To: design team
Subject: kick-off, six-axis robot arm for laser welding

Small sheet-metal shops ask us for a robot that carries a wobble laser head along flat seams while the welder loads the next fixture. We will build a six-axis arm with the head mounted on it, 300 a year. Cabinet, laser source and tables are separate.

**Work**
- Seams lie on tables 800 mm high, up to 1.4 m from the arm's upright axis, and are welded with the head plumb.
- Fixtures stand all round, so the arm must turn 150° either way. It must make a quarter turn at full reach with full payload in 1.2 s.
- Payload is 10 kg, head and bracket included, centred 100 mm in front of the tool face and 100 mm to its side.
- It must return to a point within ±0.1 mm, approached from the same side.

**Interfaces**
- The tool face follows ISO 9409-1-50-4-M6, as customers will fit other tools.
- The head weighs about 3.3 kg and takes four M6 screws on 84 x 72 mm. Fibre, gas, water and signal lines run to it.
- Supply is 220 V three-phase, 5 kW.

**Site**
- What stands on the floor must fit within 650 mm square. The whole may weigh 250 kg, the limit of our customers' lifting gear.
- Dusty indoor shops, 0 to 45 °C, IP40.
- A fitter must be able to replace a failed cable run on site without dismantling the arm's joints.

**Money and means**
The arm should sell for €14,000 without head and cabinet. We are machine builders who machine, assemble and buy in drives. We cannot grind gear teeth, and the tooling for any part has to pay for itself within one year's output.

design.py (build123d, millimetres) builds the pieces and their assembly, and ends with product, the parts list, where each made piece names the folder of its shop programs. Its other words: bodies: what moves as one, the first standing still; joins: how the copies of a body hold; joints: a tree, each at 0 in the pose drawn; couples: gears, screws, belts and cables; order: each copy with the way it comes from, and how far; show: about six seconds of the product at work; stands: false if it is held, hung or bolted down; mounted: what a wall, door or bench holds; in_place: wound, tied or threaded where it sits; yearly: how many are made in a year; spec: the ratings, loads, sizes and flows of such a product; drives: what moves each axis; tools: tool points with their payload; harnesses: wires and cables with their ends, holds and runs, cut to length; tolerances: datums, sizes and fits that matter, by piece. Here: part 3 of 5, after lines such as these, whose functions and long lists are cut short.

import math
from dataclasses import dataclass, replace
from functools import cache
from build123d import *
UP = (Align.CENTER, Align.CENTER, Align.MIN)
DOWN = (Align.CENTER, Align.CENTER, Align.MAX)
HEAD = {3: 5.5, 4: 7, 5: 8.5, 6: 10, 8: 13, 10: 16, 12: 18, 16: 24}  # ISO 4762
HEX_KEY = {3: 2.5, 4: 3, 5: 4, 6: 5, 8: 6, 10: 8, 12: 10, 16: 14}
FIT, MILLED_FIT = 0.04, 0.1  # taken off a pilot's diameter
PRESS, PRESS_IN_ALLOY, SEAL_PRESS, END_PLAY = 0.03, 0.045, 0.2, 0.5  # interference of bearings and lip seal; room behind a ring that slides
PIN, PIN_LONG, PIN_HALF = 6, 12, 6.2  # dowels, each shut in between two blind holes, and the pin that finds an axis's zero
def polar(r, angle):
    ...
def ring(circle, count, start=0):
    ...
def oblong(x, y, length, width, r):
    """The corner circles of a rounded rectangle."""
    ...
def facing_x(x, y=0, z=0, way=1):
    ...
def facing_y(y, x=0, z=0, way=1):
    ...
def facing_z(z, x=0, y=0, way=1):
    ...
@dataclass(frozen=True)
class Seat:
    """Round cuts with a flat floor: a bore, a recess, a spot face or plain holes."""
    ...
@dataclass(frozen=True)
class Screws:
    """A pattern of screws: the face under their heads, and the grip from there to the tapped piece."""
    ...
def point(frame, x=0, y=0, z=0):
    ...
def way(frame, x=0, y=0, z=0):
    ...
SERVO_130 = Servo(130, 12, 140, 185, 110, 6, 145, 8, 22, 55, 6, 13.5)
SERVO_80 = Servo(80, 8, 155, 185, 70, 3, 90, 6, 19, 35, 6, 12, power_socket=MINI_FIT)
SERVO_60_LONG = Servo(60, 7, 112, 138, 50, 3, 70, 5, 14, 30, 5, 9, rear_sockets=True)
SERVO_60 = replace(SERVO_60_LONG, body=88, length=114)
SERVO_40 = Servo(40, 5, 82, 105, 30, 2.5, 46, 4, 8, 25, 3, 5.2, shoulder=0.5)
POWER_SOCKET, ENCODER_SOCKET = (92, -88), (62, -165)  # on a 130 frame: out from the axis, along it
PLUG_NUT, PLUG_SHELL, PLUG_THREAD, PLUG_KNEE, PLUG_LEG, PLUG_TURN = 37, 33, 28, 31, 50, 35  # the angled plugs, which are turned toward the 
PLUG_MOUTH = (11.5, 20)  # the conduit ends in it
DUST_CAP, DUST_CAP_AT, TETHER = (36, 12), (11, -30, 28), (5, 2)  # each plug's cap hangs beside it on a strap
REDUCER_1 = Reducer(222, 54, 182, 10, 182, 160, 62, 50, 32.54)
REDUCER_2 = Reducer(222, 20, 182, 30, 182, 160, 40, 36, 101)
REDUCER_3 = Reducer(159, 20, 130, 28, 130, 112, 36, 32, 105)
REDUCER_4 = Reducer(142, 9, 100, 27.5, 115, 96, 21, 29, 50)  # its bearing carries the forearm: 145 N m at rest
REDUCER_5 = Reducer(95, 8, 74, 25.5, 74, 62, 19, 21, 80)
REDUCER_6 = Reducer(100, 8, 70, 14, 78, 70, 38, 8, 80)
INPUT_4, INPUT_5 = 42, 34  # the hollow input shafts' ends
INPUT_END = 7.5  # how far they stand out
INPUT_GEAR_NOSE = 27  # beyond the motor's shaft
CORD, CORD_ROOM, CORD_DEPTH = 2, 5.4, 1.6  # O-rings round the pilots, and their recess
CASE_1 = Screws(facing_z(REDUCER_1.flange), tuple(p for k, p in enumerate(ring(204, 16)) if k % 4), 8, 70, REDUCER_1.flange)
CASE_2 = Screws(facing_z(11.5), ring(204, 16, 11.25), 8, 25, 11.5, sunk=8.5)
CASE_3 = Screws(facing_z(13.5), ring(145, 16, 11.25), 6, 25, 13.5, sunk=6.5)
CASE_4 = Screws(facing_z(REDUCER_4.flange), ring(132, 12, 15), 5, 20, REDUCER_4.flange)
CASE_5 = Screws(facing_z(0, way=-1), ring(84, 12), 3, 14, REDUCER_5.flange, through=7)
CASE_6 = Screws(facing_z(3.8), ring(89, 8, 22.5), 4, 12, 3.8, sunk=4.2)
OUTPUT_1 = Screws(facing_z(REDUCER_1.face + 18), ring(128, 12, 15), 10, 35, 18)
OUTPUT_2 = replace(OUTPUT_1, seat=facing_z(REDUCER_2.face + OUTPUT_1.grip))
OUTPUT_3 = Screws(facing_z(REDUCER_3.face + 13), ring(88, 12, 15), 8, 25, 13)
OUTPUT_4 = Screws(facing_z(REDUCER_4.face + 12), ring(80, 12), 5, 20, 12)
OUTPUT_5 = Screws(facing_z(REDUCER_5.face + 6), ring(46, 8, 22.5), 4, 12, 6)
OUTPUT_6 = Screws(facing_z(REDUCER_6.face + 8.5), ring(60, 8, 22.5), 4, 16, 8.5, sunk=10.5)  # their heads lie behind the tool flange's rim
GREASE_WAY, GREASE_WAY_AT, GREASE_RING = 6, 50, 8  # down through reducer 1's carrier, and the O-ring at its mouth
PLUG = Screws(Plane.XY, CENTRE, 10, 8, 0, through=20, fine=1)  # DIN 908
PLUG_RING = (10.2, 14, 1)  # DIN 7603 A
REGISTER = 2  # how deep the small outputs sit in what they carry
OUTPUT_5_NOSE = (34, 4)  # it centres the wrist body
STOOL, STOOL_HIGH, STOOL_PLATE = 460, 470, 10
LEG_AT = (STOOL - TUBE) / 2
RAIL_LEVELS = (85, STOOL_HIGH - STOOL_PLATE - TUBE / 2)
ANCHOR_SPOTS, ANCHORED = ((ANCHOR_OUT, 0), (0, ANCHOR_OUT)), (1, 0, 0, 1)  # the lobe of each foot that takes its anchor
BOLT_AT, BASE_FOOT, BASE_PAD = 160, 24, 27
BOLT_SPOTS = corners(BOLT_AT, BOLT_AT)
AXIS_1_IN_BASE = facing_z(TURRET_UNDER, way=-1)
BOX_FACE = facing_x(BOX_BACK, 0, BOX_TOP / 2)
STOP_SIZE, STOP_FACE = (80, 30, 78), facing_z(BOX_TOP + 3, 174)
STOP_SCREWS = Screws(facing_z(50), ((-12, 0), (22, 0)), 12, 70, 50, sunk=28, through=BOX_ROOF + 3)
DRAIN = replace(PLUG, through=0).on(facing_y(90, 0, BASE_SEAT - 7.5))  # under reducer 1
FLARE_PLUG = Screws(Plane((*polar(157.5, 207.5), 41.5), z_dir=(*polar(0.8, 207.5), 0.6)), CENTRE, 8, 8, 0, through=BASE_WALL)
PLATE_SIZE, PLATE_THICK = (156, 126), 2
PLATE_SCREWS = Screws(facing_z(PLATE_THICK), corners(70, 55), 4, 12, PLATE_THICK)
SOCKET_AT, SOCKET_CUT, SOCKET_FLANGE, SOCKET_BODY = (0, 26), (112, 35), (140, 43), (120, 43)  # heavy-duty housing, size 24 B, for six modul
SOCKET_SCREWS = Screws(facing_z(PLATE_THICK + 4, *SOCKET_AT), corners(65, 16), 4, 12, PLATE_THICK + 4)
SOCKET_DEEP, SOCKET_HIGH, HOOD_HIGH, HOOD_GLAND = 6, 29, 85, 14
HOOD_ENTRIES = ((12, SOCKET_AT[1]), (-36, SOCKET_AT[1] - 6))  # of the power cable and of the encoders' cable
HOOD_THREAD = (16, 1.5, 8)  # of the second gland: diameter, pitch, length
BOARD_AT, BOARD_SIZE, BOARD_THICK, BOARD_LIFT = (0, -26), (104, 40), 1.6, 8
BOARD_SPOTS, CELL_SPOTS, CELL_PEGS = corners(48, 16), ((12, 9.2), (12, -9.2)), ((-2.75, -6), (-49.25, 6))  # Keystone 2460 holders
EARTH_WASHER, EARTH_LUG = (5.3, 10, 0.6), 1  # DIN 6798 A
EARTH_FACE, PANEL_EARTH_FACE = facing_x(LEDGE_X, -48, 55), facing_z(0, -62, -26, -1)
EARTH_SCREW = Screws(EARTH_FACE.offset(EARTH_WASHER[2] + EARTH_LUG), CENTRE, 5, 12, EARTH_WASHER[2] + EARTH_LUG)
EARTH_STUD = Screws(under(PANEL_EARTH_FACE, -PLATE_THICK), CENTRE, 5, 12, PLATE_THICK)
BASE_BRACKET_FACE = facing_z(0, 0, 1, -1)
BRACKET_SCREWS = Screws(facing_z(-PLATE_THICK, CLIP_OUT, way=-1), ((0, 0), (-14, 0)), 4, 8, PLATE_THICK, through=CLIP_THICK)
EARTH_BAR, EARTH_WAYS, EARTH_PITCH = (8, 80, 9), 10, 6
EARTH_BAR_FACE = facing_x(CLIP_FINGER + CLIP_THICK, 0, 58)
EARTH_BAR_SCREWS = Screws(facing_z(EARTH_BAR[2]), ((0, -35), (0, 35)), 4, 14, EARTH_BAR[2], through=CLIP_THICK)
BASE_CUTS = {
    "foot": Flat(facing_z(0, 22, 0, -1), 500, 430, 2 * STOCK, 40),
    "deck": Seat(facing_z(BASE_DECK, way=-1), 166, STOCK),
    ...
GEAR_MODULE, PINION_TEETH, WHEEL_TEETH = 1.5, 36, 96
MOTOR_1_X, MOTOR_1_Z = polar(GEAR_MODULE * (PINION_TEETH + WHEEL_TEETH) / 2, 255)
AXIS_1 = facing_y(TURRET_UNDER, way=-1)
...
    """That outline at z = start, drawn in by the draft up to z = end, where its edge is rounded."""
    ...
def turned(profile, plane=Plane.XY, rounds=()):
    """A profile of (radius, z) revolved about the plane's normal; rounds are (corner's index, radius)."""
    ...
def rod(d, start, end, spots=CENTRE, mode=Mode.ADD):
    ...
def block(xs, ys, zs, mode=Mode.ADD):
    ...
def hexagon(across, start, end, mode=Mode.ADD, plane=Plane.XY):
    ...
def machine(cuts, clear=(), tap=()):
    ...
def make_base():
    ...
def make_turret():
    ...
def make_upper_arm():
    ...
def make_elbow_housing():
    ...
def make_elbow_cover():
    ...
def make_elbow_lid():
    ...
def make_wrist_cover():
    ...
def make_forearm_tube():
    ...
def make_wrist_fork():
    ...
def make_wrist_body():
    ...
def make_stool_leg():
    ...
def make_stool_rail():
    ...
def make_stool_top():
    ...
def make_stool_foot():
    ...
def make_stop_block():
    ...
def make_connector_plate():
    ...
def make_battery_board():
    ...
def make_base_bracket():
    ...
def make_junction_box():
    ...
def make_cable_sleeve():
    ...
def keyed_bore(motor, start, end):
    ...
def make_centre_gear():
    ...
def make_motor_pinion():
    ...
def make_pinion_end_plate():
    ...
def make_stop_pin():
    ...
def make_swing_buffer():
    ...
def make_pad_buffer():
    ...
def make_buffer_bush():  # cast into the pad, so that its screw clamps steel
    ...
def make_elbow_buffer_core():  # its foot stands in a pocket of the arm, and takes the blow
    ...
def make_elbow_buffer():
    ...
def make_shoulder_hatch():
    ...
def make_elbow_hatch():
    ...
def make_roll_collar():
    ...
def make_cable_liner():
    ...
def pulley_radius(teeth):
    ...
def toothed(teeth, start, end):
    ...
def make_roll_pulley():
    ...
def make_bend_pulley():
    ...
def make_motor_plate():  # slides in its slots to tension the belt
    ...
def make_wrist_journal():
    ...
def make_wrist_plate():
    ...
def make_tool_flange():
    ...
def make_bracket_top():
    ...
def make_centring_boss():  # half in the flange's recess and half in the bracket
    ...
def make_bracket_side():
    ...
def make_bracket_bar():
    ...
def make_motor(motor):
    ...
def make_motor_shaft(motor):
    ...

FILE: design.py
def make_angled_plug():
    r, clamp, leg = PLUG_SHELL / 2, PLUG_NUT / 2 - 1, PLUG_LEG
    cap = Plane(DUST_CAP_AT, x_dir=(0, 0, 1), z_dir=polar(1, -90 - PLUG_TURN))
    with BuildPart() as plug:
        add(turned([(0, 0), (PLUG_NUT / 2, 0), (PLUG_NUT / 2, 14), (r, 16), (r, PLUG_KNEE + r + 1), (0, PLUG_KNEE + r + 1)], rounds=[(4, 8)]))
        add(turned([(0, 0), (r - 1, 0), (r - 1, leg - 24), (clamp, leg - 22), (clamp, leg - 8), (r - 4, leg), (0, leg)], facing_x(0, 0, PLUG_KNEE)))
        with Locations(*ring(PLUG_NUT + 1, 16, 11.25)):  # the flutes of the coupling nut
            Cylinder(1.5, 12, align=UP, mode=Mode.SUBTRACT)
        with Locations(facing_x(leg - 21, 0, PLUG_KNEE)), Locations(*ring(2 * clamp + 1, 12)):  # and of the cable clamp's
            Cylinder(1.5, 14, align=UP, mode=Mode.SUBTRACT)
        add(mound([(0, 0, DUST_CAP[0] / 2)], 0, DUST_CAP[1], 2).moved(cap.location))
        with BuildLine(facing_z(cap.origin.Z)) as strap:
            ThreePointArc(polar(r - 2, -170), polar(r + 14, -140), tuple(point(cap.location, 0, DUST_CAP[0] / 2 - 5, DUST_CAP[1] / 2)[:2]))
        with BuildSketch(Plane(strap.line @ 0, x_dir=(0, 0, 1), z_dir=strap.line % 0)) as band:
            Rectangle(*TETHER)
        sweep(band.sketch, strap.line)
        rod(PLUG_THREAD, 0, 8, mode=Mode.SUBTRACT)
        Seat(facing_x(leg - PLUG_MOUTH[1], 0, PLUG_KNEE), *PLUG_MOUTH).cut()
    return plug.part


# ================================================================ Bought: reducers
def make_cycloidal_case(unit, screws):
    with BuildPart() as case:
        rod(unit.outside, 0, unit.flange)
        rod(unit.pilot - FIT / 2, -unit.depth, 0)
        chamfer([case.faces().sort_by(Axis.Z)[k].edge() for k in (0, -1)], 0.8)
        if not screws.sunk:  # the seam of the seal's carrier ring
            add(turned([(unit.outside / 2 - 0.6, unit.flange - 10), (unit.outside, unit.flange - 40), (unit.outside, unit.flange + 20)]), mode=Mode.SUBTRACT)
        rod(unit.output + 0.2, -unit.depth, unit.flange, mode=Mode.SUBTRACT)
        rod(unit.output + 10.2, 1.9, unit.flange - 3.9, mode=Mode.SUBTRACT)
        screws.clear()
    return case.part


def make_cycloidal_carrier(unit, *tapped):
    with BuildPart() as carrier:
        rod(unit.output - FIT, -unit.depth, unit.face)
        rod(unit.output + 10, 2, unit.flange - 4)
        rod(unit.bore, -unit.depth, unit.face, mode=Mode.SUBTRACT)
        chamfer(carrier.faces().sort_by(Axis.Z)[-1].edges(), 1)
        if unit is REDUCER_1:
            rod(SUN + 0.2, -unit.depth, 12.1, mode=Mode.SUBTRACT)
            rod(GREASE_WAY, -unit.depth, unit.face, [(0, -GREASE_WAY_AT)], Mode.SUBTRACT)
        machine({}, tap=tapped)
    return carrier.part


def make_sun_shaft():
    with BuildPart() as sun:
        rod(SUN, -SUN_TOP, 12)
        rod(110, -SUN_TOP, WHEEL_SCREWS.through - SUN_TOP)
        rod(WHEEL_BORE - FIT, -SUN_TOP - 4, -SUN_TOP)
        chamfer(sun.faces().sort_by(Axis.Z)[0].edges(), 0.4)
        rod(REDUCER_1.bore + 1.5, -SUN_TOP - 4, 12, mode=Mode.SUBTRACT)
        WHEEL_SCREWS.tap()
    return sun.part


def make_input_gear(unit, motor):
    start = motor.hub_seat
    with BuildPart() as gear:
        rod(unit.bore - 1, start, motor.shaft_long + 10)
        rod(unit.bore - 12, start, motor.shaft_long + INPUT_GEAR_NOSE)
        keyed_bore(motor, start, motor.shaft_long + 2)
        input_gear_screw(motor).clear()
    return gear.part


def make_wave_housing(unit, screws):
    with BuildPart() as case:
        rod(unit.pilot - FIT, -unit.depth, 0)
        rod(unit.nose - FIT, 0, unit.face - REGISTER - 1)
        chamfer([case.faces().sort_by(Axis.Z)[k].edge() for k in (0, -1)], 0.6)
        rod(unit.outside, 0, unit.flange)
        rod(unit.output + 0.2, 2, unit.face, mode=Mode.SUBTRACT)
        rod(unit.output + 4.2, 2, 10, mode=Mode.SUBTRACT)
        rod(unit.bore + 6.2, -unit.depth, 2, mode=Mode.SUBTRACT)
        screws.clear()
        if unit is REDUCER_6:  # zero mark
            block((-2.5, 2.5), (-unit.nose / 2, 2 - unit.nose / 2), (unit.flange + 2, unit.face), Mode.SUBTRACT)
    return case.part


def make_wave_output(unit, screws):
    with BuildPart() as output:
        rod(unit.output - FIT, 2.1, unit.face)
        chamfer(output.faces().sort_by(Axis.Z)[-1].edges(), 0.5)
        rod(unit.output + 4, 2.1, 9.9)
        if unit is REDUCER_5:
            rod(OUTPUT_5_NOSE[0] - FIT / 2, unit.face, unit.face + OUTPUT_5_NOSE[1])
            chamfer(output.faces().sort_by(Axis.Z)[-1].edges(), 0.5)
        rod(unit.bore + 6.2, 0, 24, mode=Mode.SUBTRACT)
        screws.tap()
    return output.part


def make_wave_input(unit, end, screws):
    start = -unit.depth - INPUT_END
    with BuildPart() as shaft:
        rod(unit.bore + 6, start, unit.face - 1)
        rod(end - FIT, start, -unit.depth - 0.4)
        chamfer(shaft.faces().sort_by(Axis.Z)[0].edges(), 0.5)
        rod(unit.bore, start, unit.face, mode=Mode.SUBTRACT)
        rod(screws.d, start, start + 5, screws.spots, Mode.SUBTRACT)
    return shaft.part


def make_wave_generator():
    start = MOTOR_6.origin.Z + SERVO_40.hub_seat
    with BuildPart() as hub:
        rod(REDUCER_6.bore + 6, start, 20)
        keyed_bore(SERVO_40, start, MOTOR_6.origin.Z + SERVO_40.shaft_long + 1)
        replace(HUB_SCREW, through=0, length=1).tap()
    return hub.part


# ================================================================ Bought: belts, bearings and seals
def make_motor_pulley():
    start, end = BELT_AT - 6, BELT_AT + 6
    with BuildPart() as pulley:
        toothed(MOTOR_TEETH, start, end)
        for z in (start - 1.5, end):
            rod(2 * pulley_radius(MOTOR_TEETH) + 4.5, z, z + 1.5)
        rod(32, SERVO_60.hub_seat, start)
        keyed_bore(SERVO_60, 0, end + 2)
        SET_SCREW.tap()
    return pulley.part


def make_belt(teeth, centres):
    """Round the reducer's pulley at the origin and the motor's on +x."""
    circles = [(0, 0, pulley_radius(teeth) + BELT_LAND), (centres, 0, pulley_radius(MOTOR_TEETH) + BELT_LAND)]
    with BuildPart() as belt:
        with BuildSketch():
            add(outline(circles, -BELT_BACK))
            add(outline(circles, BELT_LAND), mode=Mode.SUBTRACT)
        extrude(amount=BELT_WIDE / 2, both=True)
    return belt.part


def make_bearing_ring(inner):
    bore, outside, width = BEARING
    ball, play = 4.8, 0 if inner else 0.1
    with BuildPart() as race:
        rod(bore + 6.5 if inner else outside, 0, width)
        rod(bore if inner else bore + 6.7, 0, width, mode=Mode.SUBTRACT)
        chamfer(race.edges().filter_by(GeomType.CIRCLE).group_by(SortBy.RADIUS)[0 if inner else -1], 0.5)
        with BuildSketch(Plane.XZ):
            with Locations(((bore + outside) / 4, width / 2)):
                RegularPolygon(ball / 2 + play / 2, 8, major_radius=False, rotation=22.5)
        revolve(axis=Axis.Z, mode=Mode.ADD if inner else Mode.SUBTRACT)
        if not inner:  # the seals lie below the rings' faces
            for z in (0, width - 0.5):
                rod(outside - 6, z, z + 0.5, mode=Mode.SUBTRACT)
    return race.part


def make_lip_seal():
    bore, outside, width = SEAL[0] / 2, (SEAL[1] + SEAL_PRESS) / 2, SEAL[2]
    return turned([(bore + 2, 0), (outside, 0), (outside, width), (outside - 2.5, width), (outside - 2.5, 2.5), (bore + 4, 2.5), (bore + 3, 7), (bore + 1, 7), (bore - 0.3, 5.5)])


def make_o_ring(bore):
    with BuildPart() as cord:
        Torus((bore + CORD) / 2, CORD / 2)
    return cord.part


# ================================================================ Bought: fasteners and fittings
@cache
def make_cap_screw(d, length):
    with BuildPart() as screw:
        add(turned([(0, -length), (0.4 * d, -length), (d / 2, 0.1 * d - length), (d / 2, 0), (HEAD[d] / 2, 0), (HEAD[d] / 2, 0.9 * d), (HEAD[d] / 2 - 0.1 * d, d), (0, d)]))
        hexagon(HEX_KEY[d], 0.45 * d, d, Mode.SUBTRACT)
    return screw.part


def make_washer_screw(d, length):  # z = 0 is under its captive washer
    outside, thick = CAPTIVE_WASHER
    with BuildPart() as screw:
        with Locations((0, 0, thick)):
            add(make_cap_screw(d, length))
        rod(outside, 0, thick)
    return screw.part


def make_hexagon_bolt(d, length, across, high):
    with BuildPart() as bolt:
        rod(d, -length, 0)
        hexagon(across, 0, high)
    return bolt.part


def make_set_screw(size):
    with BuildPart() as screw:
        rod(size.d, -size.length, 0)
        hexagon(size.d / 2, -0.4 * size.length, 0, Mode.SUBTRACT)
    return screw.part


def make_nut(d, across, high, locking_ring=0):
    with BuildPart() as nut:
        hexagon(across, 0, high)
        if locking_ring:
            rod(across - 0.6, high, high + locking_ring)
        rod(d, 0, high + locking_ring, mode=Mode.SUBTRACT)
    return nut.part


def make_washer(bore, outside, thick):
    with BuildPart() as washer:
        rod(outside, 0, thick)
        rod(bore, 0, thick, mode=Mode.SUBTRACT)
    return washer.part


def make_floor_anchor():
    with BuildPart() as anchor:
        rod(16, 0, 40)
        rod(30, STOOL_PLATE, STOOL_PLATE + 3)
        hexagon(24, STOOL_PLATE + 3, STOOL_PLATE + 17)
    return anchor.part


def make_dowel():
    with BuildPart() as pin:
        rod(PIN, 0, PIN_LONG)
        chamfer(pin.edges().filter_by(GeomType.CIRCLE), 0.5)
    return pin.part


def make_grease_plug():
    with BuildPart() as plug:
        rod(PLUG.d, -PLUG.length, 0)
        rod(14, 0, 3)
        hexagon(5, -2, 3, Mode.SUBTRACT)
    return plug.part


def make_gland():
    with BuildPart() as gland:
        rod(GLAND, -GLAND_THREAD, 0)
        hexagon(36, 0, 6)
        add(mound([(0, 0, 16)], 6, GLAND_HIGH, 2))
        rod(ARM_CONDUIT[1], -GLAND_THREAD, GLAND_HIGH, mode=Mode.SUBTRACT)
    return gland.part


def make_conduit_fitting():
    with BuildPart() as fitting:
        rod(12, -7, 0)
        hexagon(15, 0, 4)
        rod(14.5, 4, FITTING_LONG)
        rod(MOTOR_CONDUIT[0] + 1, -7, FITTING_LONG, mode=Mode.SUBTRACT)
        rod(MOTOR_CONDUIT[1], FITTING_LONG - 10, FITTING_LONG, mode=Mode.SUBTRACT)
    return fitting.part


def make_earth_bar():  # a screw of its own for each wire
    ways = [(0, EARTH_PITCH * (k - (EARTH_WAYS - 1) / 2)) for k in range(EARTH_WAYS)]
    with BuildPart() as bar:
        Box(*EARTH_BAR, align=UP)
        rod(5, EARTH_BAR[2], EARTH_BAR[2] + 3, ways)
        with Locations(*[facing_x(0, y, 4) for _, y in ways]):
            Cylinder(2.2, EARTH_BAR[0], mode=Mode.SUBTRACT)
        EARTH_BAR_SCREWS.clear()
    return bar.part


def make_window_plug():
    with BuildPart() as plug:
        rod(GLAND, -7, 0)
        hexagon(36, 0, 4)
    return plug.part


def make_grommet():
    bore, hole, high = GROMMET
    flange, top = GROMMET_FLANGE[0] / 2, high + GROMMET_FLANGE[1]
    return turned([(bore / 2 + 6, 0), (hole / 2 + SEAL_PRESS, 0), (hole / 2 + SEAL_PRESS, high), (flange, high), (flange, top), (bore / 2 + 3, top),
                   (bore / 2, top - 3), (bore / 2, high - 6)])


def make_p_clip(bore):
    """The bundle runs along y."""
    with BuildPart() as clip:
        block((0, P_CLIP_SCREW.seat.origin.X + 7), (-6, 6), (0, P_CLIP_SCREW.grip))
        with Locations(facing_y(0, 0, bore / 2 + P_CLIP_BAND)):
            Cylinder(bore / 2 + P_CLIP_BAND - 0.1, 12)
            Cylinder(bore / 2, 12, mode=Mode.SUBTRACT)
        P_CLIP_SCREW.clear()
    return clip.part


def make_hose_guide():
    """The lines slide through it along y."""
    with BuildPart() as guide:
        block((-6, P_CLIP_SCREW.seat.origin.X + 7), (-6, GUIDE_EYE[1] + GUIDE_RING / 2), (0, P_CLIP_SCREW.grip))
        add(mound(oblong(*GUIDE_EYE[:2], 12, 7, 2), 0, GUIDE_EYE[2] - (GUIDE_BORE + GUIDE_RING) / 2))
        with Locations(facing_y(GUIDE_EYE[1], 0, GUIDE_EYE[2])):
            Torus((GUIDE_BORE + GUIDE_RING) / 2, GUIDE_RING / 2)
        P_CLIP_SCREW.clear()
    return guide.part


def make_base_socket():
    with BuildPart() as socket:
        extrude(outline(oblong(*SOCKET_AT, *SOCKET_FLANGE, 4), plane=facing_z(PLATE_THICK)), 4, dir=(0, 0, 1))
        extrude(outline(oblong(*SOCKET_AT, *SOCKET_BODY, 5), plane=facing_z(PLATE_THICK)), SOCKET_HIGH - PLATE_THICK, dir=(0, 0, 1))
        extrude(outline(oblong(*SOCKET_AT, SOCKET_CUT[0] - 1, SOCKET_CUT[1] - 1, 2), plane=facing_z(-SOCKET_DEEP)), SOCKET_DEEP + 4, dir=(0, 0, 1))
        extrude(outline(oblong(*SOCKET_AT, 110, 33, 3), plane=facing_z(SOCKET_HIGH)), 8, dir=(0, 0, 1))
        for side in (-1, 1):  # the locking levers hook over the hood's lugs
            block((-30, 30), sorted(SOCKET_AT[1] + side * y for y in (21, 27)), (9, SOCKET_HIGH + 13))
            block((-30, 30), sorted(SOCKET_AT[1] + side * y for y in (20, 21.7)), (SOCKET_HIGH, SOCKET_HIGH + 13), Mode.SUBTRACT)
            block((-24, 24), sorted(SOCKET_AT[1] + side * y for y in (20, 27)), (SOCKET_HIGH, SOCKET_HIGH + 9), Mode.SUBTRACT)
        SOCKET_SCREWS.clear()
    return socket.part


def make_cable_hood():
    with BuildPart() as hood:
        add(mound(oblong(*SOCKET_AT, *SOCKET_BODY, 6), SOCKET_HIGH, HOOD_HIGH, 3))
        rod(34, HOOD_HIGH - 2, HOOD_HIGH + HOOD_GLAND, HOOD_ENTRIES[:1])
        block((-22, 22), (SOCKET_AT[1] - 25, SOCKET_AT[1] + 25), (SOCKET_HIGH + 4, SOCKET_HIGH + 9))
        extrude(outline(oblong(*SOCKET_AT, 110.2, 33.2, 3), plane=facing_z(SOCKET_HIGH)), 8.5, dir=(0, 0, 1), mode=Mode.SUBTRACT)
        rod(HOOD_THREAD[0], HOOD_HIGH - HOOD_THREAD[2] - 3, HOOD_HIGH, HOOD_ENTRIES[1:], Mode.SUBTRACT)
    return hood.part


def make_hood_gland():
    with BuildPart() as gland:
        rod(HOOD_THREAD[0], -HOOD_THREAD[2], 0)
        hexagon(20, 0, HOOD_GLAND - 4)
        add(mound([(0, 0, 9.5)], HOOD_GLAND - 5, HOOD_GLAND, 2))
    return gland.part


# ================================================================ Bought: the laser welding head
def make_laser_head():
    mount = BRACKET_FRONT + BRACKET_THICK
    with BuildPart() as head:
        with BuildSketch(Plane.XZ.offset(-HEAD_SIDES[1])):
            Polygon((HEAD_BACK, HEAD_TOP), (HEAD_STEP, HEAD_TOP), (HEAD_STEP, HEAD_LEDGE), (HEAD_FRONT, HEAD_LEDGE), (HEAD_FRONT, HEAD_BOTTOM - 12),
                    (HEAD_FRONT - 10, HEAD_BOTTOM), (HEAD_BACK, HEAD_BOTTOM), align=None)
        extrude(amount=HEAD_SIDES[1] - HEAD_SIDES[0])
        chamfer(head.edges(), 1.2)
        block((mount, HEAD_BACK), (-58, 42), (92, 184))
        block((HEAD_FRONT - 1.5, HEAD_FRONT), (-46, 22), (HEAD_LEDGE + 7, HEAD_BOTTOM - 18), Mode.SUBTRACT)  # mirror's cover
        with Locations(facing_y(HEAD_SIDES[0], way=-1)), Locations((87, 86), (164, 86), (190, 128), (184, 181), (87, 182)):
            Cylinder(2.5, 2, align=DOWN, mode=Mode.SUBTRACT)  # the lid's sunk screws
        block((138, 178), (HEAD_SIDES[0] - 0.5, HEAD_SIDES[0]), (140, 164))  # type plate
        rod(11, HEAD_LEDGE - 24, HEAD_LEDGE, WATER_AT)
        rod(15, HEAD_TOP - 30, HEAD_TOP, HEAD_PLUGS[1:])
        rod(12, HEAD_TOP - 14, HEAD_TOP, [GAS_AT])
        with Locations(facing_y(-58, mount + 6, 140, -1)):  # the knob of the mount's slide
            Cylinder(5, 22, align=UP)
        HEAD_SCREWS.tap()
    return head.part


def make_nozzle_tube():
    with BuildPart() as tube:
        add(turned([(4, HEAD_BOTTOM), (30, HEAD_BOTTOM), (30, 206), (21, 210), (21, 216), (13, 242), (11, 244), (11, 375), (4, 375)], facing_z(0, *NOZZLE_AT)))
        add(turned([(10, 350), (11, 350), (11, 353), (10, 353)], facing_z(0, *NOZZLE_AT)), mode=Mode.SUBTRACT)  # the seam of the tip's holder
    return tube.part


def make_nozzle_tip():
    return turned([(4, 375), (8.5, 375), (8.5, 392), (3.5, NOZZLE_TIP), (2, NOZZLE_TIP)], facing_z(0, *NOZZLE_AT))


def make_collimator():
    steps = [(0, HEAD_TOP), (19, HEAD_TOP), (19, 66), (18, 64), (18, 40), (17.4, 40), (17.4, 38), (18, 38), (18, 6), (16, 4), (16, -12), (12, FIBRE_PLUG_FOOT), (0, FIBRE_PLUG_FOOT)]
    return turned(steps, facing_z(0, *COLLIMATOR_AT))


def make_fibre_plug():
    top = FIBRE_PLUG_TOP
    return turned([(0, FIBRE_PLUG_FOOT), (10, FIBRE_PLUG_FOOT), (10, -37), (11, -38), (11, top + 13), (12, top + 12), (12, top + 4), (9, top), (0, top)], facing_z(0, *COLLIMATOR_AT))


def make_water_fitting():
    """A push-in elbow on the fibre plug, whose axis is z."""
    with BuildPart() as fitting:
        hexagon(10, 8, 14, plane=facing_x(0))
        with Locations(facing_x(0)):
            Cylinder(4, PLUG_WATER_OUT, align=UP)
        add(turned([(0, 6), (4, 6), (5.5, 4), (5.5, 4 - PLUG_WATER_HIGH), (4.2, 4 - PLUG_WATER_HIGH), (4.2, 2 - PLUG_WATER_HIGH), (6, 2 - PLUG_WATER_HIGH),
                    (6, -PLUG_WATER_HIGH), (0, -PLUG_WATER_HIGH)], facing_z(0, PLUG_WATER_OUT)))
        rod(20, -7, 7, mode=Mode.SUBTRACT)
    return fitting.part


def make_kink_guard():
    foot = Vector(*COLLIMATOR_AT, FIBRE_PLUG_TOP)
    with BuildPart() as guard:
        with BuildLine() as spine:
            upright = Line(foot, foot - Vector(0, 0, GUARD_STRAIGHT))
            TangentArc(upright @ 1, GUARD_END, tangent=upright % 1)
        with BuildSketch(Plane(foot)) as core:
            Circle(6.5)
        sweep(core.sketch, spine.line)
        with Locations(*[Plane(spine.wire() @ t, z_dir=spine.wire() % t) for t in [(k + 0.5) / GUARD_COILS for k in range(GUARD_COILS)]]):
            Torus(7.4, 2.2)
    return guard.part


def make_camera_tube():
    return turned([(0, HEAD_TOP), (22, HEAD_TOP), (22, 58), (16, 58), (16, 20), (17, 20), (17, 10), (18, 10), (18, -4), (16, -6), (16, CAMERA_FOOT), (0, CAMERA_FOOT)], facing_z(0, *NOZZLE_AT))

def make_camera():
    top = CAMERA_FOOT - CAMERA[2]
    with BuildPart() as camera:
        with Locations((*NOZZLE_AT, CAMERA_FOOT)):
            Box(CAMERA[0] - 1.6, CAMERA[1] - 1.6, CAMERA[2], align=DOWN)
        for z in (CAMERA_FOOT, top + CAMERA_CAP):  # the lens mount and the back
            add(mound(oblong(*NOZZLE_AT, *CAMERA[:2], 2), z, z - CAMERA_CAP, draft=0))
        rod(11, CAMERA_PLUG, top, [NOZZLE_AT])
        with Locations((NOZZLE_AT[0] + 13, NOZZLE_AT[1], top)):  # the supply's terminals
            Box(8, 16, 8, align=DOWN)
    return camera.part


def make_camera_boot():
    return mound([(*NOZZLE_AT, 6)], CAMERA_PLUG, CAMERA_TOP, draft=5)


def make_wobble_plug():
    with BuildPart() as plug:
        rod(16, HEAD_TOP - 46, HEAD_TOP, HEAD_PLUGS[:1])
        rod(20, HEAD_TOP - 22, HEAD_TOP - 8, HEAD_PLUGS[:1])
        with Locations((*HEAD_PLUGS[0], HEAD_TOP - 41)):
            Box(22, 10, 7)
    return plug.part


# ================================================================ Where things stand
J1_BASE, J1, J2, J2_ARM = BASE * AXIS_1_IN_BASE.location, TURRET * AXIS_1.location, TURRET * AXIS_2.location, ARM * AXIS_2_IN_ARM.location
J3, J3_ARM, J4, J5, J5_WRIST = ELBOW * AXIS_3.location, ARM * AXIS_3_IN_ARM.location, ELBOW * AXIS_4.location, FORK * AXIS_5.location, WRIST * AXIS_5.location
M1, M2, M3 = TURRET * MOTOR_1.location, TURRET * MOTOR_2.location, ELBOW * MOTOR_3.location
M4, M5, M6 = ELBOW * MOTOR_4.location, FORK * MOTOR_5.location, HAND * MOTOR_6.location
PANEL = BASE * BOX_FACE.location
BOARD = PANEL * facing_z(-BOARD_LIFT, *BOARD_AT, -1).location
EARTHS = [BASE * EARTH_FACE.location, PANEL * PANEL_EARTH_FACE.location, ARM * ARM_EARTH_FACE.location, FORK * FORK_EARTH_FACE.location]
GREASE_PORTS = [link * plug.seat.location for link, plugs in ((TURRET, TURRET_PLUGS), (BASE, [DRAIN]), (ARM, ARM_PLUGS), (ELBOW, [ELBOW_PLUG])) for plug in plugs]
PAD_BUFFERS = [*[TURRET * face.location for face in SHOULDER_BUFFER_FACES], ARM * TAIL_BUFFER_FACE.location]
ELBOW_PAD = ARM * ELBOW_BUFFER_FACE.location
DOWELS = [FOREARM * ROOT_DOWEL.location, FOREARM * NECK_DOWEL.location, *[M6 * Pos(*spot) for spot in WRIST_DOWELS]]
FEET = [Rot(0, 0, 90 * k) * Pos(LEG_AT, LEG_AT) for k in range(4)]
BASE_BRACKET, JUNCTION = PANEL * BASE_BRACKET_FACE.location, TURRET * JUNCTION_FACE.location
BAR_PLACE, FITTINGS = BASE_BRACKET * EARTH_BAR_FACE.location, [JUNCTION * outlet.seat.location for outlet in JUNCTION_OUTLETS.values()]
GLANDS = [ARM * HATCH_2_FACE.location * Pos(*HATCH_2_GLAND, HATCH_THICK), ARM * HATCH_3_FACE.location * Pos(*HATCH_3_GLAND, HATCH_THICK),
          JUNCTION * JUNCTION_GLAND.seat.location, ELBOW * ELBOW_GLAND.seat.location]
HOSE_CLIP, HOSE_GUIDES = ARM * ARM_CLIP_FACES[0].location, [ARM * ARM_CLIP_FACES[1].location, FORK * FORK_PAD.location]
HUB_CLIP, ROLL_CLIP, BEND_CLIP = ARM * HUB_CLIP_FACE.location, ELBOW * ELBOW_CLIP_FACE.location, FORK * FORK_CLIP_FACE.location
POWER_PLUGS, ENCODER_PLUGS = ([motor * Pos(out, 0, z) * Rot(0, 90, 180 + PLUG_TURN) for motor in (M1, M2)] for out, z in (POWER_SOCKET, ENCODER_SOCKET))
MESH = math.degrees(math.atan2(MOTOR_1_Z, MOTOR_1_X))  # a tooth of the centre gear points at a gap of the pinion
WHEEL, PINION = J1 * Rot(0, 0, MESH), M1 * Rot(0, 0, MESH + 180 / PINION_TEETH)

CAP_SCREWS = {  # name: body, pattern, the frames that it stands in
    "Carrier 1 screw": ("base", OUTPUT_1, J1_BASE),
    "Sleeve screw": ("base", SLEEVE_SCREWS, J1_BASE),
    "Stop block screw": ("base", STOP_SCREWS, BASE * STOP_FACE.location),
    "Connector plate screw": ("base", PLATE_SCREWS, PANEL),
    "Socket screw": ("base", SOCKET_SCREWS, PANEL),
    "Standoff screw": ("base", Screws(facing_z(PLATE_THICK, *BOARD_AT), BOARD_SPOTS, 3, 5, PLATE_THICK), PANEL),
    "Board screw": ("base", Screws(facing_z(BOARD_THICK), BOARD_SPOTS, 3, 5, BOARD_THICK), BOARD),
    "Earth screw": ("base", EARTH_SCREW, BASE),
    "Earth stud": ("base", EARTH_STUD, PANEL),
    "Base bracket screw": ("base", BRACKET_SCREWS, BASE_BRACKET),
    "Earth bar screw": ("base", EARTH_BAR_SCREWS, BAR_PLACE),
    "Case 1 screw": ("turret", CASE_1, J1),
    "Case 2 screw": ("turret", CASE_2, J2),
    "Motor 1 screw": ("turret", MOTOR_130_SCREWS, M1),
    "Motor 2 screw": ("turret", MOTOR_130_SCREWS, M2),
    "Junction box screw": ("turret", JUNCTION_SCREWS, JUNCTION),
    "Swing buffer screw": ("turret", SWING_BUFFER_SCREW, TURRET * SWING_BUFFER_FACE.location),
    "Front buffer screw": ("turret", PAD_BUFFER_SCREWS, PAD_BUFFERS[0]),
    "Rear buffer screw": ("turret", PAD_BUFFER_SCREWS, PAD_BUFFERS[1]),
    "Tail buffer screw": ("upper arm", PAD_BUFFER_SCREWS, PAD_BUFFERS[2]),
    "Centre gear screw, thread lock": ("centre gear", WHEEL_SCREWS, WHEEL),
    "Pinion screw, thread lock": ("rotor 1", PINION_SCREW, PINION),
    "Input gear 2 screw, thread lock": ("rotor 2", input_gear_screw(SERVO_130), M2),
    "Carrier 2 screw": ("upper arm", OUTPUT_2.over_washer(), J2_ARM),
    "Carrier 3 screw": ("upper arm", OUTPUT_3.over_washer(), J3_ARM),
    "Arm earth screw": ("upper arm", ARM_EARTH_SCREW, ARM),
    "Shoulder hatch screw": ("upper arm", HATCH_2_SCREWS, ARM * HATCH_2_FACE.location),
    "Elbow hatch screw": ("upper arm", HATCH_3_SCREWS, ARM * HATCH_3_FACE.location),
    "Elbow buffer screw": ("upper arm", ELBOW_BUFFER_SCREWS, ELBOW_PAD),
    "Arm clip screw": ("upper arm", P_CLIP_SCREW, HOSE_CLIP, HOSE_GUIDES[0]),
    "Hub clip screw": ("upper arm", P_CLIP_SCREW, HUB_CLIP),
    "Case 3 screw": ("elbow", CASE_3, J3),
    "Case 4 screw": ("elbow", CASE_4, J4),
    "Motor 3 screw": ("elbow", MOTOR_80_SCREWS, M3),
    "Motor 4 screw, thread lock": ("elbow", MOTOR_60_SCREWS, M4),
    "Motor plate 4 screw": ("elbow", ROLL_PLATE_SCREWS, M4),
    "Elbow cover screw": ("elbow", COVER_SCREWS, ELBOW * COVER_FACE.location),
    "Elbow lid screw": ("elbow", LID_SCREWS, ELBOW * LID_FACE.location),
    "Elbow clip screw": ("elbow", P_CLIP_SCREW, ROLL_CLIP),
    "Zero hole screw": ("elbow", ZERO_SCREW, ELBOW),
    "Input gear 3 screw, thread lock": ("rotor 3", input_gear_screw(SERVO_80), M3),
    "Roll pulley screw, thread lock": ("input 4", ROLL_PULLEY_SCREWS, J4),
    "Collar screw": ("forearm", OUTPUT_4, FOREARM),
    "Liner screw, thread lock": ("forearm", LINER_SCREWS, FOREARM),
    "Tube root screw": ("forearm", ROOT_SCREWS, FOREARM),
    "Tube neck screw": ("forearm", NECK_SCREWS, FOREARM),
    "Case 5 screw": ("forearm", CASE_5, J5),
    "Motor 5 screw, thread lock": ("forearm", MOTOR_60_SCREWS, M5),
    "Motor plate 5 screw": ("forearm", BEND_PLATE_SCREWS, FORK * BEND_PLATE_FACE.location),
    "Journal screw": ("forearm", JOURNAL_SCREWS, FORK),
    "Near cover screw": ("forearm", SIDE_SCREWS, FORK * SIDE_FACES[0].location),
    "Far cover screw": ("forearm", SIDE_SCREWS, FORK * SIDE_FACES[1].location),
    "Fork clip screw": ("forearm", P_CLIP_SCREW, HOSE_GUIDES[1]),
    "Wrist clip screw": ("forearm", P_CLIP_SCREW, BEND_CLIP),
    "Fork earth screw": ("forearm", FORK_EARTH_SCREW, FORK),
    "Bend pulley screw, thread lock": ("input 5", BEND_PULLEY_SCREWS, J5),
    "Wrist body screw": ("wrist", OUTPUT_5, J5_WRIST),
    "Wrist plate screw": ("wrist", WRIST_PLATE_SCREWS, HAND),
    "Case 6 screw": ("wrist", CASE_6, HAND),
    "Motor 6 screw, thread lock": ("wrist", MOTOR_40_SCREWS, M6),
    "Flange screw": ("flange", OUTPUT_6, HAND),
    "Zero mark screw": ("flange", MARK_SCREWS, HAND),
    "Tool screw": ("flange", TOOL_SCREWS, TOOL),
    "Bar top screw": ("flange", BAR_TOP_SCREWS, TOOL),
    "Bar side screw": ("flange", BAR_SIDE_SCREWS, TOOL),
    "Head screw": ("flange", HEAD_SCREWS, TOOL),
}
WASHER_SCREWS = ("Motor plate 4 screw", "Motor plate 5 screw")  # they stand in slots, and hold the belts' tension


def screw_places(name):
    _, pattern, *frames = CAP_SCREWS[name]
    return [frame * place for frame in frames for place in pattern.places()]


def screws(name):
    pattern = CAP_SCREWS[name][1]
    make = make_washer_screw if name in WASHER_SCREWS else make_cap_screw
    return several(make(pattern.d, pattern.length), screw_places(name))


def several(piece, places):
    return [place * piece for place in places]


if __name__ == "__main__":
    large_motor, large_shaft = make_motor(SERVO_130), make_motor_shaft(SERVO_130)
    bearings = [J1 * Pos(0, 0, -BEARING_AT - BEARING[2]), FORK * Pos(0, 0, WRIST_HALF - BEARING[2])]
    assembly = Compound(children=[
        *several(make_stool_foot(), FEET),  # Stool foot
        *several(make_stool_leg(), [foot * Pos(0, 0, STOOL_HIGH / 2) for foot in FEET]),  # Stool leg
        *several(make_stool_rail(), [Rot(0, 0, 90 * k) * Pos(LEG_AT, 0, z) * Rot(90, 0, 0) for z in RAIL_LEVELS for k in range(4)]),  # Stool rail
        Pos(0, 0, STOOL_HIGH - STOOL_PLATE) * make_stool_top(),  # Stool top-1
        *several(make_floor_anchor(), [foot * Pos(*ANCHOR_SPOTS[lobe]) for foot, lobe in zip(FEET, ANCHORED)]),  # Floor anchor
        BASE * make_base(),  # Base-1
        *several(make_washer(17, 30, 3), [BASE * Pos(x, y, BASE_PAD) for x, y in BOLT_SPOTS]),  # Foot washer
        *several(make_hexagon_bolt(16, 60, 24, 10), [BASE * Pos(x, y, BASE_PAD + 3) for x, y in BOLT_SPOTS]),  # Foot bolt
        *several(make_nut(16, 24, 14.8), [BASE * Pos(x, y, -STOOL_PLATE - 14.8) for x, y in BOLT_SPOTS]),  # Foot nut
        BASE * STOP_FACE.location * make_stop_block(),  # Stop block-1
        BASE * FLARE_PLUG.seat.location * make_set_screw(FLARE_PLUG),  # Flare plug, thread lock-1
        BASE * BASE_CUTS["grease O-ring"].floor.offset(CORD_DEPTH / 2).location * make_o_ring(GREASE_RING),  # Drain O-ring-1
        PANEL * make_connector_plate(),  # Connector plate-1
        PANEL * make_base_socket(),  # Base socket-1
        PANEL * make_cable_hood(),  # Cable hood-1
        PANEL * Pos(*HOOD_ENTRIES[1], HOOD_HIGH) * make_hood_gland(),  # Hood gland-1
        *several(make_nut(4, 7, 3.2, 1.8), [PANEL * place * Rot(180, 0, 0) for place in SOCKET_SCREWS.places(SOCKET_SCREWS.grip)]),  # Socket nut
        *several(make_nut(3, 5.5, BOARD_LIFT), [BOARD * Pos(x, y, -BOARD_LIFT) for x, y in BOARD_SPOTS]),  # Board standoff
        *several(make_washer(*EARTH_WASHER), EARTHS),  # Earth lock washer
        EARTHS[1] * Pos(0, 0, EARTH_SCREW.grip) * make_nut(5, 8, 4.7),  # Earth nut-1
        BOARD * make_battery_board(),  # Battery board-1
        BASE_BRACKET * make_base_bracket(),  # Base bracket-1
        BAR_PLACE * make_earth_bar(),  # Earth bar-1
        JUNCTION * make_junction_box(),  # Junction box-1
        *several(make_conduit_fitting(), FITTINGS),  # Conduit fitting
        HUB_CLIP * make_p_clip(ARM_BUNDLE),  # Arm cable clip-1
        J1_BASE * make_cycloidal_carrier(REDUCER_1, OUTPUT_1, SLEEVE_SCREWS),  # Reducer 1 carrier-1
        J1 * make_cycloidal_case(REDUCER_1, CASE_1),  # Reducer 1 case-1
        WHEEL * make_sun_shaft(),  # Reducer 1 sun shaft-1
        WHEEL * make_centre_gear(),  # Centre gear-1
        J1_BASE * make_cable_sleeve(),  # Cable sleeve-1
        J1_BASE * Pos(0, 0, sum(SLEEVE_GROOVE) / 2) * make_o_ring(SLEEVE_RING),  # Sleeve O-ring-1
        J1 * Pos(0, 0, -SEAL_AT - SEAL[2]) * make_lip_seal(),  # Sleeve lip seal-1
        *several(make_bearing_ring(inner=False), bearings),  # Bearing outer ring
        *several(make_bearing_ring(inner=True), bearings),  # Bearing inner ring
        TURRET * make_turret(),  # Turret-1
        *several(large_motor, [M1, M2]),  # Main motor
        *several(large_shaft, [PINION, M2]),  # Main motor shaft
        *several(make_angled_plug(), POWER_PLUGS),  # Power plug
        *several(make_angled_plug(), ENCODER_PLUGS),  # Encoder plug
        *several(make_o_ring(SERVO_130.pilot), [motor * Pos(0, 0, CORD_DEPTH / 2) for motor in (M1, M2)]),  # Main motor O-ring
        *several(make_o_ring(REDUCER_1.pilot), [unit * Pos(0, 0, -CORD_DEPTH / 2) for unit in (J1, J2)]),  # Main reducer O-ring
        PINION * make_motor_pinion(),  # Motor pinion-1
        PINION * make_pinion_end_plate(),  # Pinion end plate-1
        TURRET * SWING_BUFFER_FACE.location * make_swing_buffer(),  # Swing buffer-1
        TURRET * SWING_BUFFER_FACE.location * make_stop_pin(),  # Stop pin-1
        TURRET * SWING_BUFFER_FACE.offset(SWING_BUFFER[1]).location * make_washer(*BUFFER_WASHER),  # Swing buffer washer-1
        TURRET * facing_y(GROMMET_AT).location * make_grommet(),  # Turret grommet-1
        *several(make_pad_buffer(), PAD_BUFFERS),  # Shoulder buffer
        *several(make_buffer_bush(), [pad * Pos(*spot) for pad in PAD_BUFFERS for spot in PAD_BUFFER_SCREWS.spots]),  # Shoulder buffer bush
        *several(make_washer(*PLUG_RING), GREASE_PORTS),  # Plug sealing ring
        *several(make_grease_plug(), [port * Pos(0, 0, PLUG_RING[2]) for port in GREASE_PORTS]),  # Grease plug
        J2 * make_cycloidal_case(REDUCER_2, CASE_2),  # Reducer 2 case-1
        J2_ARM * make_cycloidal_carrier(REDUCER_2, OUTPUT_2),  # Reducer 2 carrier-1
        M2 * make_input_gear(REDUCER_2, SERVO_130),  # Reducer 2 input gear-1
        ARM * make_upper_arm(),  # Upper arm-1
        *several(make_o_ring(CARRIER_RING), [ARM * ARM_CUTS[f"carrier {n} O-ring"].floor.offset(CORD_DEPTH / 2).location for n in (2, 3)]),  # Carrier O-ring
        *several(make_washer(*CARRIER_WASHERS[OUTPUT_2.d]), [J2_ARM * place for place in OUTPUT_2.places()]),  # Carrier 2 washer
        *several(make_washer(*CARRIER_WASHERS[OUTPUT_3.d]), [J3_ARM * place for place in OUTPUT_3.places()]),  # Carrier 3 washer
        ARM * HATCH_2_FACE.location * make_shoulder_hatch(),  # Shoulder hatch-1
        ARM * HATCH_3_FACE.location * make_elbow_hatch(),  # Elbow hatch-1
        *several(make_gland(), GLANDS),  # Cable gland
        *several(make_nut(GLAND, *GLAND_NUT), [gland * Pos(0, 0, -GLAND_NUT[1] - HATCH_THICK) for gland in GLANDS[:2]]),  # Gland nut
        HOSE_CLIP * make_p_clip(HOSE_BUNDLE),  # Hose clip-1
        *several(make_hose_guide(), HOSE_GUIDES),  # Hose guide
        ELBOW_PAD * make_elbow_buffer(),  # Elbow buffer-1
        ELBOW_PAD * make_elbow_buffer_core(),  # Elbow buffer core-1
        J3_ARM * make_cycloidal_carrier(REDUCER_3, OUTPUT_3),  # Reducer 3 carrier-1
        J3 * make_cycloidal_case(REDUCER_3, CASE_3),  # Reducer 3 case-1
        M3 * make_input_gear(REDUCER_3, SERVO_80),  # Reducer 3 input gear-1
        J3 * Pos(0, 0, -CORD_DEPTH / 2) * make_o_ring(REDUCER_3.pilot),  # Reducer 3 O-ring-1
        M3 * Pos(0, 0, CORD_DEPTH / 2) * make_o_ring(SERVO_80.pilot),  # Motor 3 O-ring-1
        M3 * make_motor(SERVO_80),  # Motor 3-1
        M3 * make_motor_shaft(SERVO_80),  # Motor 3 shaft-1
        ELBOW * make_elbow_housing(),  # Elbow housing-1
        ELBOW * COVER_FACE.location * make_elbow_cover(),  # Elbow cover-1
        ELBOW * LID_FACE.location * make_elbow_lid(),  # Elbow lid-1
        ELBOW * BELT_WINDOW.seat.location * make_window_plug(),  # Belt window plug-1
        *several(make_set_screw(HOLD_DOWN), [ELBOW * place for place in HOLD_DOWN.places()]),  # Elbow plug, thread lock
        M4 * make_motor(SERVO_60_LONG),  # Motor 4-1
        M4 * make_motor_shaft(SERVO_60_LONG),  # Motor 4 shaft-1
        *several(make_motor_plate(), [M4, FORK * BEND_PLATE_FACE.location]),  # Motor plate
        *several(make_motor_pulley(), [M4, M5]),  # Motor pulley
        *several(make_set_screw(SET_SCREW), [motor * SET_SCREW.seat.location for motor in (M4, M5)]),  # Pulley set screw, thread lock
        J4 * Pos(0, 0, pulley_face(REDUCER_4) + PULLEY_WIDE / 2) * make_belt(ROLL_TEETH, ROLL_CENTRES),  # Roll belt-1
        J4 * make_roll_pulley(),  # Roll pulley-1
        J4 * make_wave_input(REDUCER_4, INPUT_4, ROLL_PULLEY_SCREWS),  # Reducer 4 input shaft-1
        J4 * make_wave_housing(REDUCER_4, CASE_4),  # Reducer 4 housing-1
        FOREARM * make_wave_output(REDUCER_4, OUTPUT_4),  # Reducer 4 output-1
        FOREARM * make_roll_collar(),  # Roll collar-1
        FOREARM * make_cable_liner(),  # Cable liner-1
        FOREARM * make_forearm_tube(),  # Forearm tube-1
        *several(make_dowel(), [place * Pos(0, 0, -PIN_LONG / 2) for place in DOWELS]),  # Link dowel
        FORK * make_wrist_fork(),  # Wrist fork-1
        *several(make_wrist_cover(), [FORK * face.location for face in SIDE_FACES]),  # Wrist cover
        FORK * make_wrist_journal(),  # Wrist journal-1
        ROLL_CLIP * make_p_clip(WRIST_BUNDLE),  # Wrist cable clip-1
        BEND_CLIP * make_p_clip(HAND_BUNDLE),  # Motor 6 lead clip-1

        M5 * make_motor(SERVO_60),  # Motor 5-1
        M5 * make_motor_shaft(SERVO_60),  # Motor 5 shaft-1
        J5 * Pos(0, 0, pulley_face(REDUCER_5) + PULLEY_WIDE / 2) * Rot(0, 0, 180) * make_belt(BEND_TEETH, BEND_CENTRES),  # Bend belt-1
        J5 * make_bend_pulley(),  # Bend pulley-1
        J5 * make_wave_input(REDUCER_5, INPUT_5, BEND_PULLEY_SCREWS),  # Reducer 5 input shaft-1
        J5 * make_wave_housing(REDUCER_5, CASE_5),  # Reducer 5 housing-1
        J5_WRIST * make_wave_output(REDUCER_5, OUTPUT_5),  # Reducer 5 output-1
        WRIST * make_wrist_body(),  # Wrist body-1
        HAND * make_wrist_plate(),  # Wrist plate-1
        M6 * make_motor(SERVO_40),  # Motor 6-1
        M6 * Pos(0, 0, CORD_DEPTH / 2) * make_o_ring(SERVO_40.pilot),  # Motor 6 O-ring-1
        HAND * Pos(0, 0, -CORD_DEPTH / 2) * make_o_ring(REDUCER_6.pilot),  # Reducer 6 O-ring-1
        M6 * make_motor_shaft(SERVO_40),  # Motor 6 shaft-1
        HAND * make_wave_generator(),  # Reducer 6 wave generator-1
        HAND * HUB_SCREW.seat.location * make_set_screw(HUB_SCREW),  # Hub set screw, thread lock-1
        HAND * HUB_ACCESS.seat.location * make_set_screw(HUB_ACCESS),  # Blanking screw, thread lock-1
        HAND * make_wave_housing(REDUCER_6, CASE_6),  # Reducer 6 housing-1
        HAND * make_wave_output(REDUCER_6, OUTPUT_6),  # Reducer 6 output-1
        HAND * make_tool_flange(),  # Tool flange-1
        TOOL * Pos(FLANGE_CIRCLE / 2, 0, (PIN_SEAT - PIN_DEEP - PIN_LONG) / 2) * make_dowel(),  # Tool dowel-1
        TOOL * Pos(0, 0, (PIN_SEAT - FLANGE_RECESS[1] - CENTRING_LONG) / 2) * make_centring_boss(),  # Centring boss-1
        TOOL * make_bracket_top(),  # Bracket top-1
        TOOL * make_bracket_side(),  # Bracket side-1
        TOOL * make_bracket_bar(),  # Bracket bar-1
        TOOL * make_laser_head(),  # Laser head-1
        TOOL * make_nozzle_tube(),  # Nozzle tube-1
        TOOL * make_nozzle_tip(),  # Nozzle tip-1
        TOOL * make_collimator(),  # Collimator-1
        TOOL * make_fibre_plug(),  # Fibre plug-1
        *several(make_water_fitting(), [TOOL * face.location for face in PLUG_WATER_FACES]),  # Water fitting
        TOOL * make_kink_guard(),  # Kink guard-1
        TOOL * make_camera_tube(),  # Viewing tube-1
        TOOL * make_camera(),  # Seam camera-1
        TOOL * make_camera_boot(),  # Camera lead boot-1
        TOOL * make_wobble_plug(),  # Wobble plug-1
        *screws("Carrier 1 screw"),  # Carrier 1 screw
        *screws("Sleeve screw"),  # Sleeve screw
        *screws("Stop block screw"),  # Stop block screw
        *screws("Connector plate screw"),  # Connector plate screw
        *screws("Socket screw"),  # Socket screw
        *screws("Standoff screw"),  # Standoff screw
        *screws("Board screw"),  # Board screw
        *screws("Earth screw"),  # Earth screw
        *screws("Earth stud"),  # Earth stud
        *screws("Base bracket screw"),  # Base bracket screw
        *screws("Earth bar screw"),  # Earth bar screw
        *screws("Case 1 screw"),  # Case 1 screw
        *screws("Case 2 screw"),  # Case 2 screw
        *screws("Motor 1 screw"),  # Motor 1 screw
        *screws("Motor 2 screw"),  # Motor 2 screw
        *screws("Junction box screw"),  # Junction box screw
        *screws("Swing buffer screw"),  # Swing buffer screw
        *screws("Front buffer screw"),  # Front buffer screw
        *screws("Rear buffer screw"),  # Rear buffer screw
        *screws("Tail buffer screw"),  # Tail buffer screw
        *screws("Centre gear screw, thread lock"),  # Centre gear screw, thread lock
        *screws("Pinion screw, thread lock"),  # Pinion screw, thread lock
        *screws("Input gear 2 screw, thread lock"),  # Input gear 2 screw, thread lock
        *screws("Carrier 2 screw"),  # Carrier 2 screw
        *screws("Carrier 3 screw"),  # Carrier 3 screw
        *screws("Arm earth screw"),  # Arm earth screw
        *screws("Shoulder hatch screw"),  # Shoulder hatch screw
        *screws("Elbow hatch screw"),  # Elbow hatch screw
        *screws("Elbow buffer screw"),  # Elbow buffer screw
        *screws("Arm clip screw"),  # Arm clip screw
        *screws("Case 3 screw"),  # Case 3 screw
        *screws("Case 4 screw"),  # Case 4 screw
        *screws("Motor 3 screw"),  # Motor 3 screw
        *screws("Motor 4 screw, thread lock"),  # Motor 4 screw, thread lock
        *screws("Motor plate 4 screw"),  # Motor plate 4 screw
        *screws("Elbow cover screw"),  # Elbow cover screw
        *screws("Elbow lid screw"),  # Elbow lid screw
        *screws("Hub clip screw"),  # Hub clip screw
        *screws("Elbow clip screw"),  # Elbow clip screw
        *screws("Zero hole screw"),  # Zero hole screw
        *screws("Input gear 3 screw, thread lock"),  # Input gear 3 screw, thread lock
        *screws("Roll pulley screw, thread lock"),  # Roll pulley screw, thread lock
        *screws("Collar screw"),  # Collar screw
        *screws("Liner screw, thread lock"),  # Liner screw, thread lock
        *screws("Tube root screw"),  # Tube root screw
        *screws("Tube neck screw"),  # Tube neck screw
        *screws("Case 5 screw"),  # Case 5 screw
        *screws("Motor 5 screw, thread lock"),  # Motor 5 screw, thread lock
        *screws("Motor plate 5 screw"),  # Motor plate 5 screw
        *screws("Journal screw"),  # Journal screw
        *screws("Near cover screw"),  # Near cover screw
        *screws("Far cover screw"),  # Far cover screw
        *screws("Fork clip screw"),  # Fork clip screw
        *screws("Wrist clip screw"),  # Wrist clip screw
        *screws("Fork earth screw"),  # Fork earth screw
        *screws("Bend pulley screw, thread lock"),  # Bend pulley screw, thread lock
        *screws("Wrist body screw"),  # Wrist body screw
        *screws("Wrist plate screw"),  # Wrist plate screw
        *screws("Case 6 screw"),  # Case 6 screw
        *screws("Motor 6 screw, thread lock"),  # Motor 6 screw, thread lock
        *screws("Flange screw"),  # Flange screw
        *screws("Zero mark screw"),  # Zero mark screw
        *screws("Tool screw"),  # Tool screw
        *screws("Bar top screw"),  # Bar top screw
        *screws("Bar side screw"),  # Bar side screw
        *screws("Head screw"),  # Head screw
    ])


# ================================================================ Wiring
# The cabinet, which is left out, holds the fuses, the six servo drivers, the brake relays and the stop circuit that cuts the drivers' supply.
#   220 V three-phase from drivers 1 to 6: 9.9, 9.9, 4.4, 2.8, 1.6 and 0.9 A, to the motors' power plugs, pins 1 to 3, earth on 4
#     For a start or a stop, motors 1 to 3 draw 18, 25 and 13 A: the base socket has 40 A contacts for motors 1 and 2, and 16 A contacts for the others
#   24 V from the brake relays: 0.9 A at most to each brake, pins 5 and 6; a brake holds when its relay drops
#   5 V and serial data from each driver: 0.1 A, to the encoder plugs, pins 1 to 4, in twisted pairs; their screen goes from pin 7 to a contact of its own, and to the driver
#   3.6 V from two lithium cells on the battery board: 0.1 mA to each encoder, pins 5 and 6, which keeps its count of turns
# All but the last come by the two supply cables to the base socket, where power and signals lie in modules apart.
# The socket's frame has two earth terminals: one goes to the connector plate and one to the earth bar, where each earth wire has a terminal of its own.
# Base, connector plate, upper arm and fork have earth leads; the other links are earthed by their motors' earth wires, each under 0.1 ohm.
# Four harnesses follow each other, with plug pairs under the shoulder hatch, the elbow's lid and the far wrist cover; each is fitted and renewed by itself.
# Their box, hatches, fittings and conduits are threaded on at the bench, before the housings; the clips are shut round them once they lie in place.
# The branches to the plugs are in braid, against chafing.
# Over the joints the wires lie loose and greased, so that each twists by itself.
#   Axis 1: 165 degrees on the 285 mm along the axis are 580 a metre. The base harness has single wires and pairs only, and the thickest, 2.8 across, bears 640.
#     This run is also the slack by which the connector plate comes out 180 mm, for its cells.
#   Axis 4: 180 degrees on 430 mm are 420 a metre, and the thickest cable, 3.2 across, bears 560.
#   Axes 2 and 3: 103 degrees on 560 mm and 77 on 400 are under 200 a metre. They lie in a half-full bow of conduit, which turns in its swivel fittings.
#   Axis 5: they lie in a spiral round the axis, and bend.
PHASE_WIRES = ((1.5, 9.9), (1.5, 9.9), (0.75, 4.4), (0.34, 2.8), (0.25, 1.6), (0.25, 0.9))  # mm2, amps
BRAKE_WIRES = ((0.25, 2, 0.9), (0.25, 2, 0.9), (0.14, 1.7, 0.45), (0.14, 1.7, 0.3), (0.14, 1.7, 0.3), (0.14, 1.7, 0.25))  # mm2, diameter of the pair, amps
SUPPLY_PAIR, DATA_PAIR, BATTERY_PAIR = ("2x0.14 twisted pair", 1.7), ("2x0.14 twisted pair screened thin-wall", 2.8), ("2x0.08 twisted pair", 1.5)  # kind, diameter
ENCODER_QUAD, TWISTED_THREES, LEAST_EARTH = ("4x0.14 twisted quad screened thin-wall", 3.2), {4: 2.5, 5: 2.3, 6: 2.3}, 0.75  # the threes' diameters, by motor; mm2
MODULES = {"main power": (6, 40, 4, -32), "small power": (12, 16, 1.5, 0), "signals": (42, 4, 0.5, 32)}  # contacts, their amps and mm2, place in the socket
SHOULDER_PAIRS = {"shoulder power": ("Mini-Fit 2x9", ARM * facing_x(-25, 0, 118).location),  # pairs that lie together differ in size
                  "shoulder encoders": ("Micro-Fit 2x10", ARM * facing_x(-25, 0, 134).location),
                  "shoulder brakes": ("Micro-Fit 2x8", ARM * facing_x(-25, 0, 148).location)}
ELBOW_PAIRS = {"elbow power 5": ("Micro-Fit 2x4", ELBOW * facing_z(0, -74, 96, -1).location),
               "elbow encoder 5": ("Micro-Fit 2x5", ELBOW * facing_z(0, -74, 110, -1).location),
               "elbow power 6": ("Micro-Fit 2x3", ELBOW * facing_z(0, -56, 96, -1).location),
               "elbow encoder 6": ("Micro-Fit 2x6", ELBOW * facing_z(0, -52, 110, -1).location)}
WRIST_PAIRS = {"wrist power 6": ("Micro-Fit 2x3", FORK * facing_x(-146, -36, 80).location),
               "wrist encoder 6": ("Micro-Fit 2x4", FORK * facing_x(-146, -28, 93).location)}


def end(on, by, frame, x=0, y=0, z=0, out=(0, 0, 1), **more):
    return {"on": on, "by": by, "at": point(frame, x, y, z), "out": way(frame, *out), **more}


def inline(pairs, body, other, side):
    """One half of each plug pair; side 1 is toward the motors. Those in the upper arm go on after the wires are through the conduits."""
    return {name: {"by": by, "mates": f"{other}.{name}", "body": body, "at": point(frame), "out": way(frame, z=side), "row": way(frame, x=1), "fitted_in_place": body == "upper arm"}
            for name, (by, frame) in pairs.items()}


def earthed(on, k, *out):
    return end(on, "ring M5", EARTHS[k], z=EARTH_WASHER[2], out=(*out, 0), row=way(EARTHS[k], z=1))


def motor_ends(n, frame, motor):
    return {f"{kind} {n}": end(f"Motor {n}-1", by, frame * mouth.location, row=way(frame * mouth.location, x=1), keyed="by its length")
            for kind, by, mouth in zip(("power", "encoder"), ("Mini-Fit 2x3" if n == 3 else "Micro-Fit 2x3", "JST PHD 2x4"), motor.sockets)}


def clipped(by, frame, bore):
    return {"by": by, "at": point(frame, z=bore / 2 + P_CLIP_BAND), "along": way(frame, y=1)}


def in_gland(k):
    return {"by": f"Cable gland-{k}", "at": point(GLANDS[k - 1], z=GLAND_HIGH - 8), "along": way(GLANDS[k - 1], z=1)}


def bow(start, to, rise):
    """The way of a conduit from one swivel fitting to another: straight out to so far above the hatch, and over in half a circle."""
    a, b = (Vector(*point(TURRET.inverse() * GLANDS[k - 1])[:2], ARM_HATCH + HATCH_THICK + rise) for k in (start, to))
    return led(TURRET, *[(a + b) / 2 + (a - b) / 2 * u + Vector(0, 0, v * (a - b).length / 2) for u, v in ring(2, 8)[:5]])


def led(frame, *points):
    return [point(frame, *p) for p in points]


def sleeved(*via):
    return {"via": list(via), "cover": "braid"}


def piped(conduit, *via):
    return {"via": list(via), "cover": f"conduit {conduit[0]}"}


def contacts(*rows):
    """Those of one motor: U, V, W, earth, brake + and -, then 5 V, 0 V, data + and -, cells + and -, and the screen."""
    return [(plug, str(first + k)) for plug, first, count in rows for k in range(count)]


def at_plugs(n, place=""):
    return contacts((f"{place}power {n}", 1, 6), (f"{place}encoder {n}", 1, 7))


def at_shoulder(n):
    k = n - 3
    return contacts(("shoulder power", 4 * k + 1, 4), ("shoulder brakes", 2 * k + 1, 2), ("shoulder encoders", 5 * k + 1, 4), ("shoulder brakes", 2 * k + 9, 2),
                    ("shoulder encoders", 5 * k + 5, 1))


def at_panel(n):
    return contacts(("main power", 3 * n - 2, 3) if n < 3 else ("small power", 3 * n - 8, 3), ("earth bar", n, 1), ("signals", 29 + 2 * n, 2),
                    ("signals", 5 * n - 4, 4), ("cells", 2 * n - 1, 2), ("signals", 5 * n, 1))
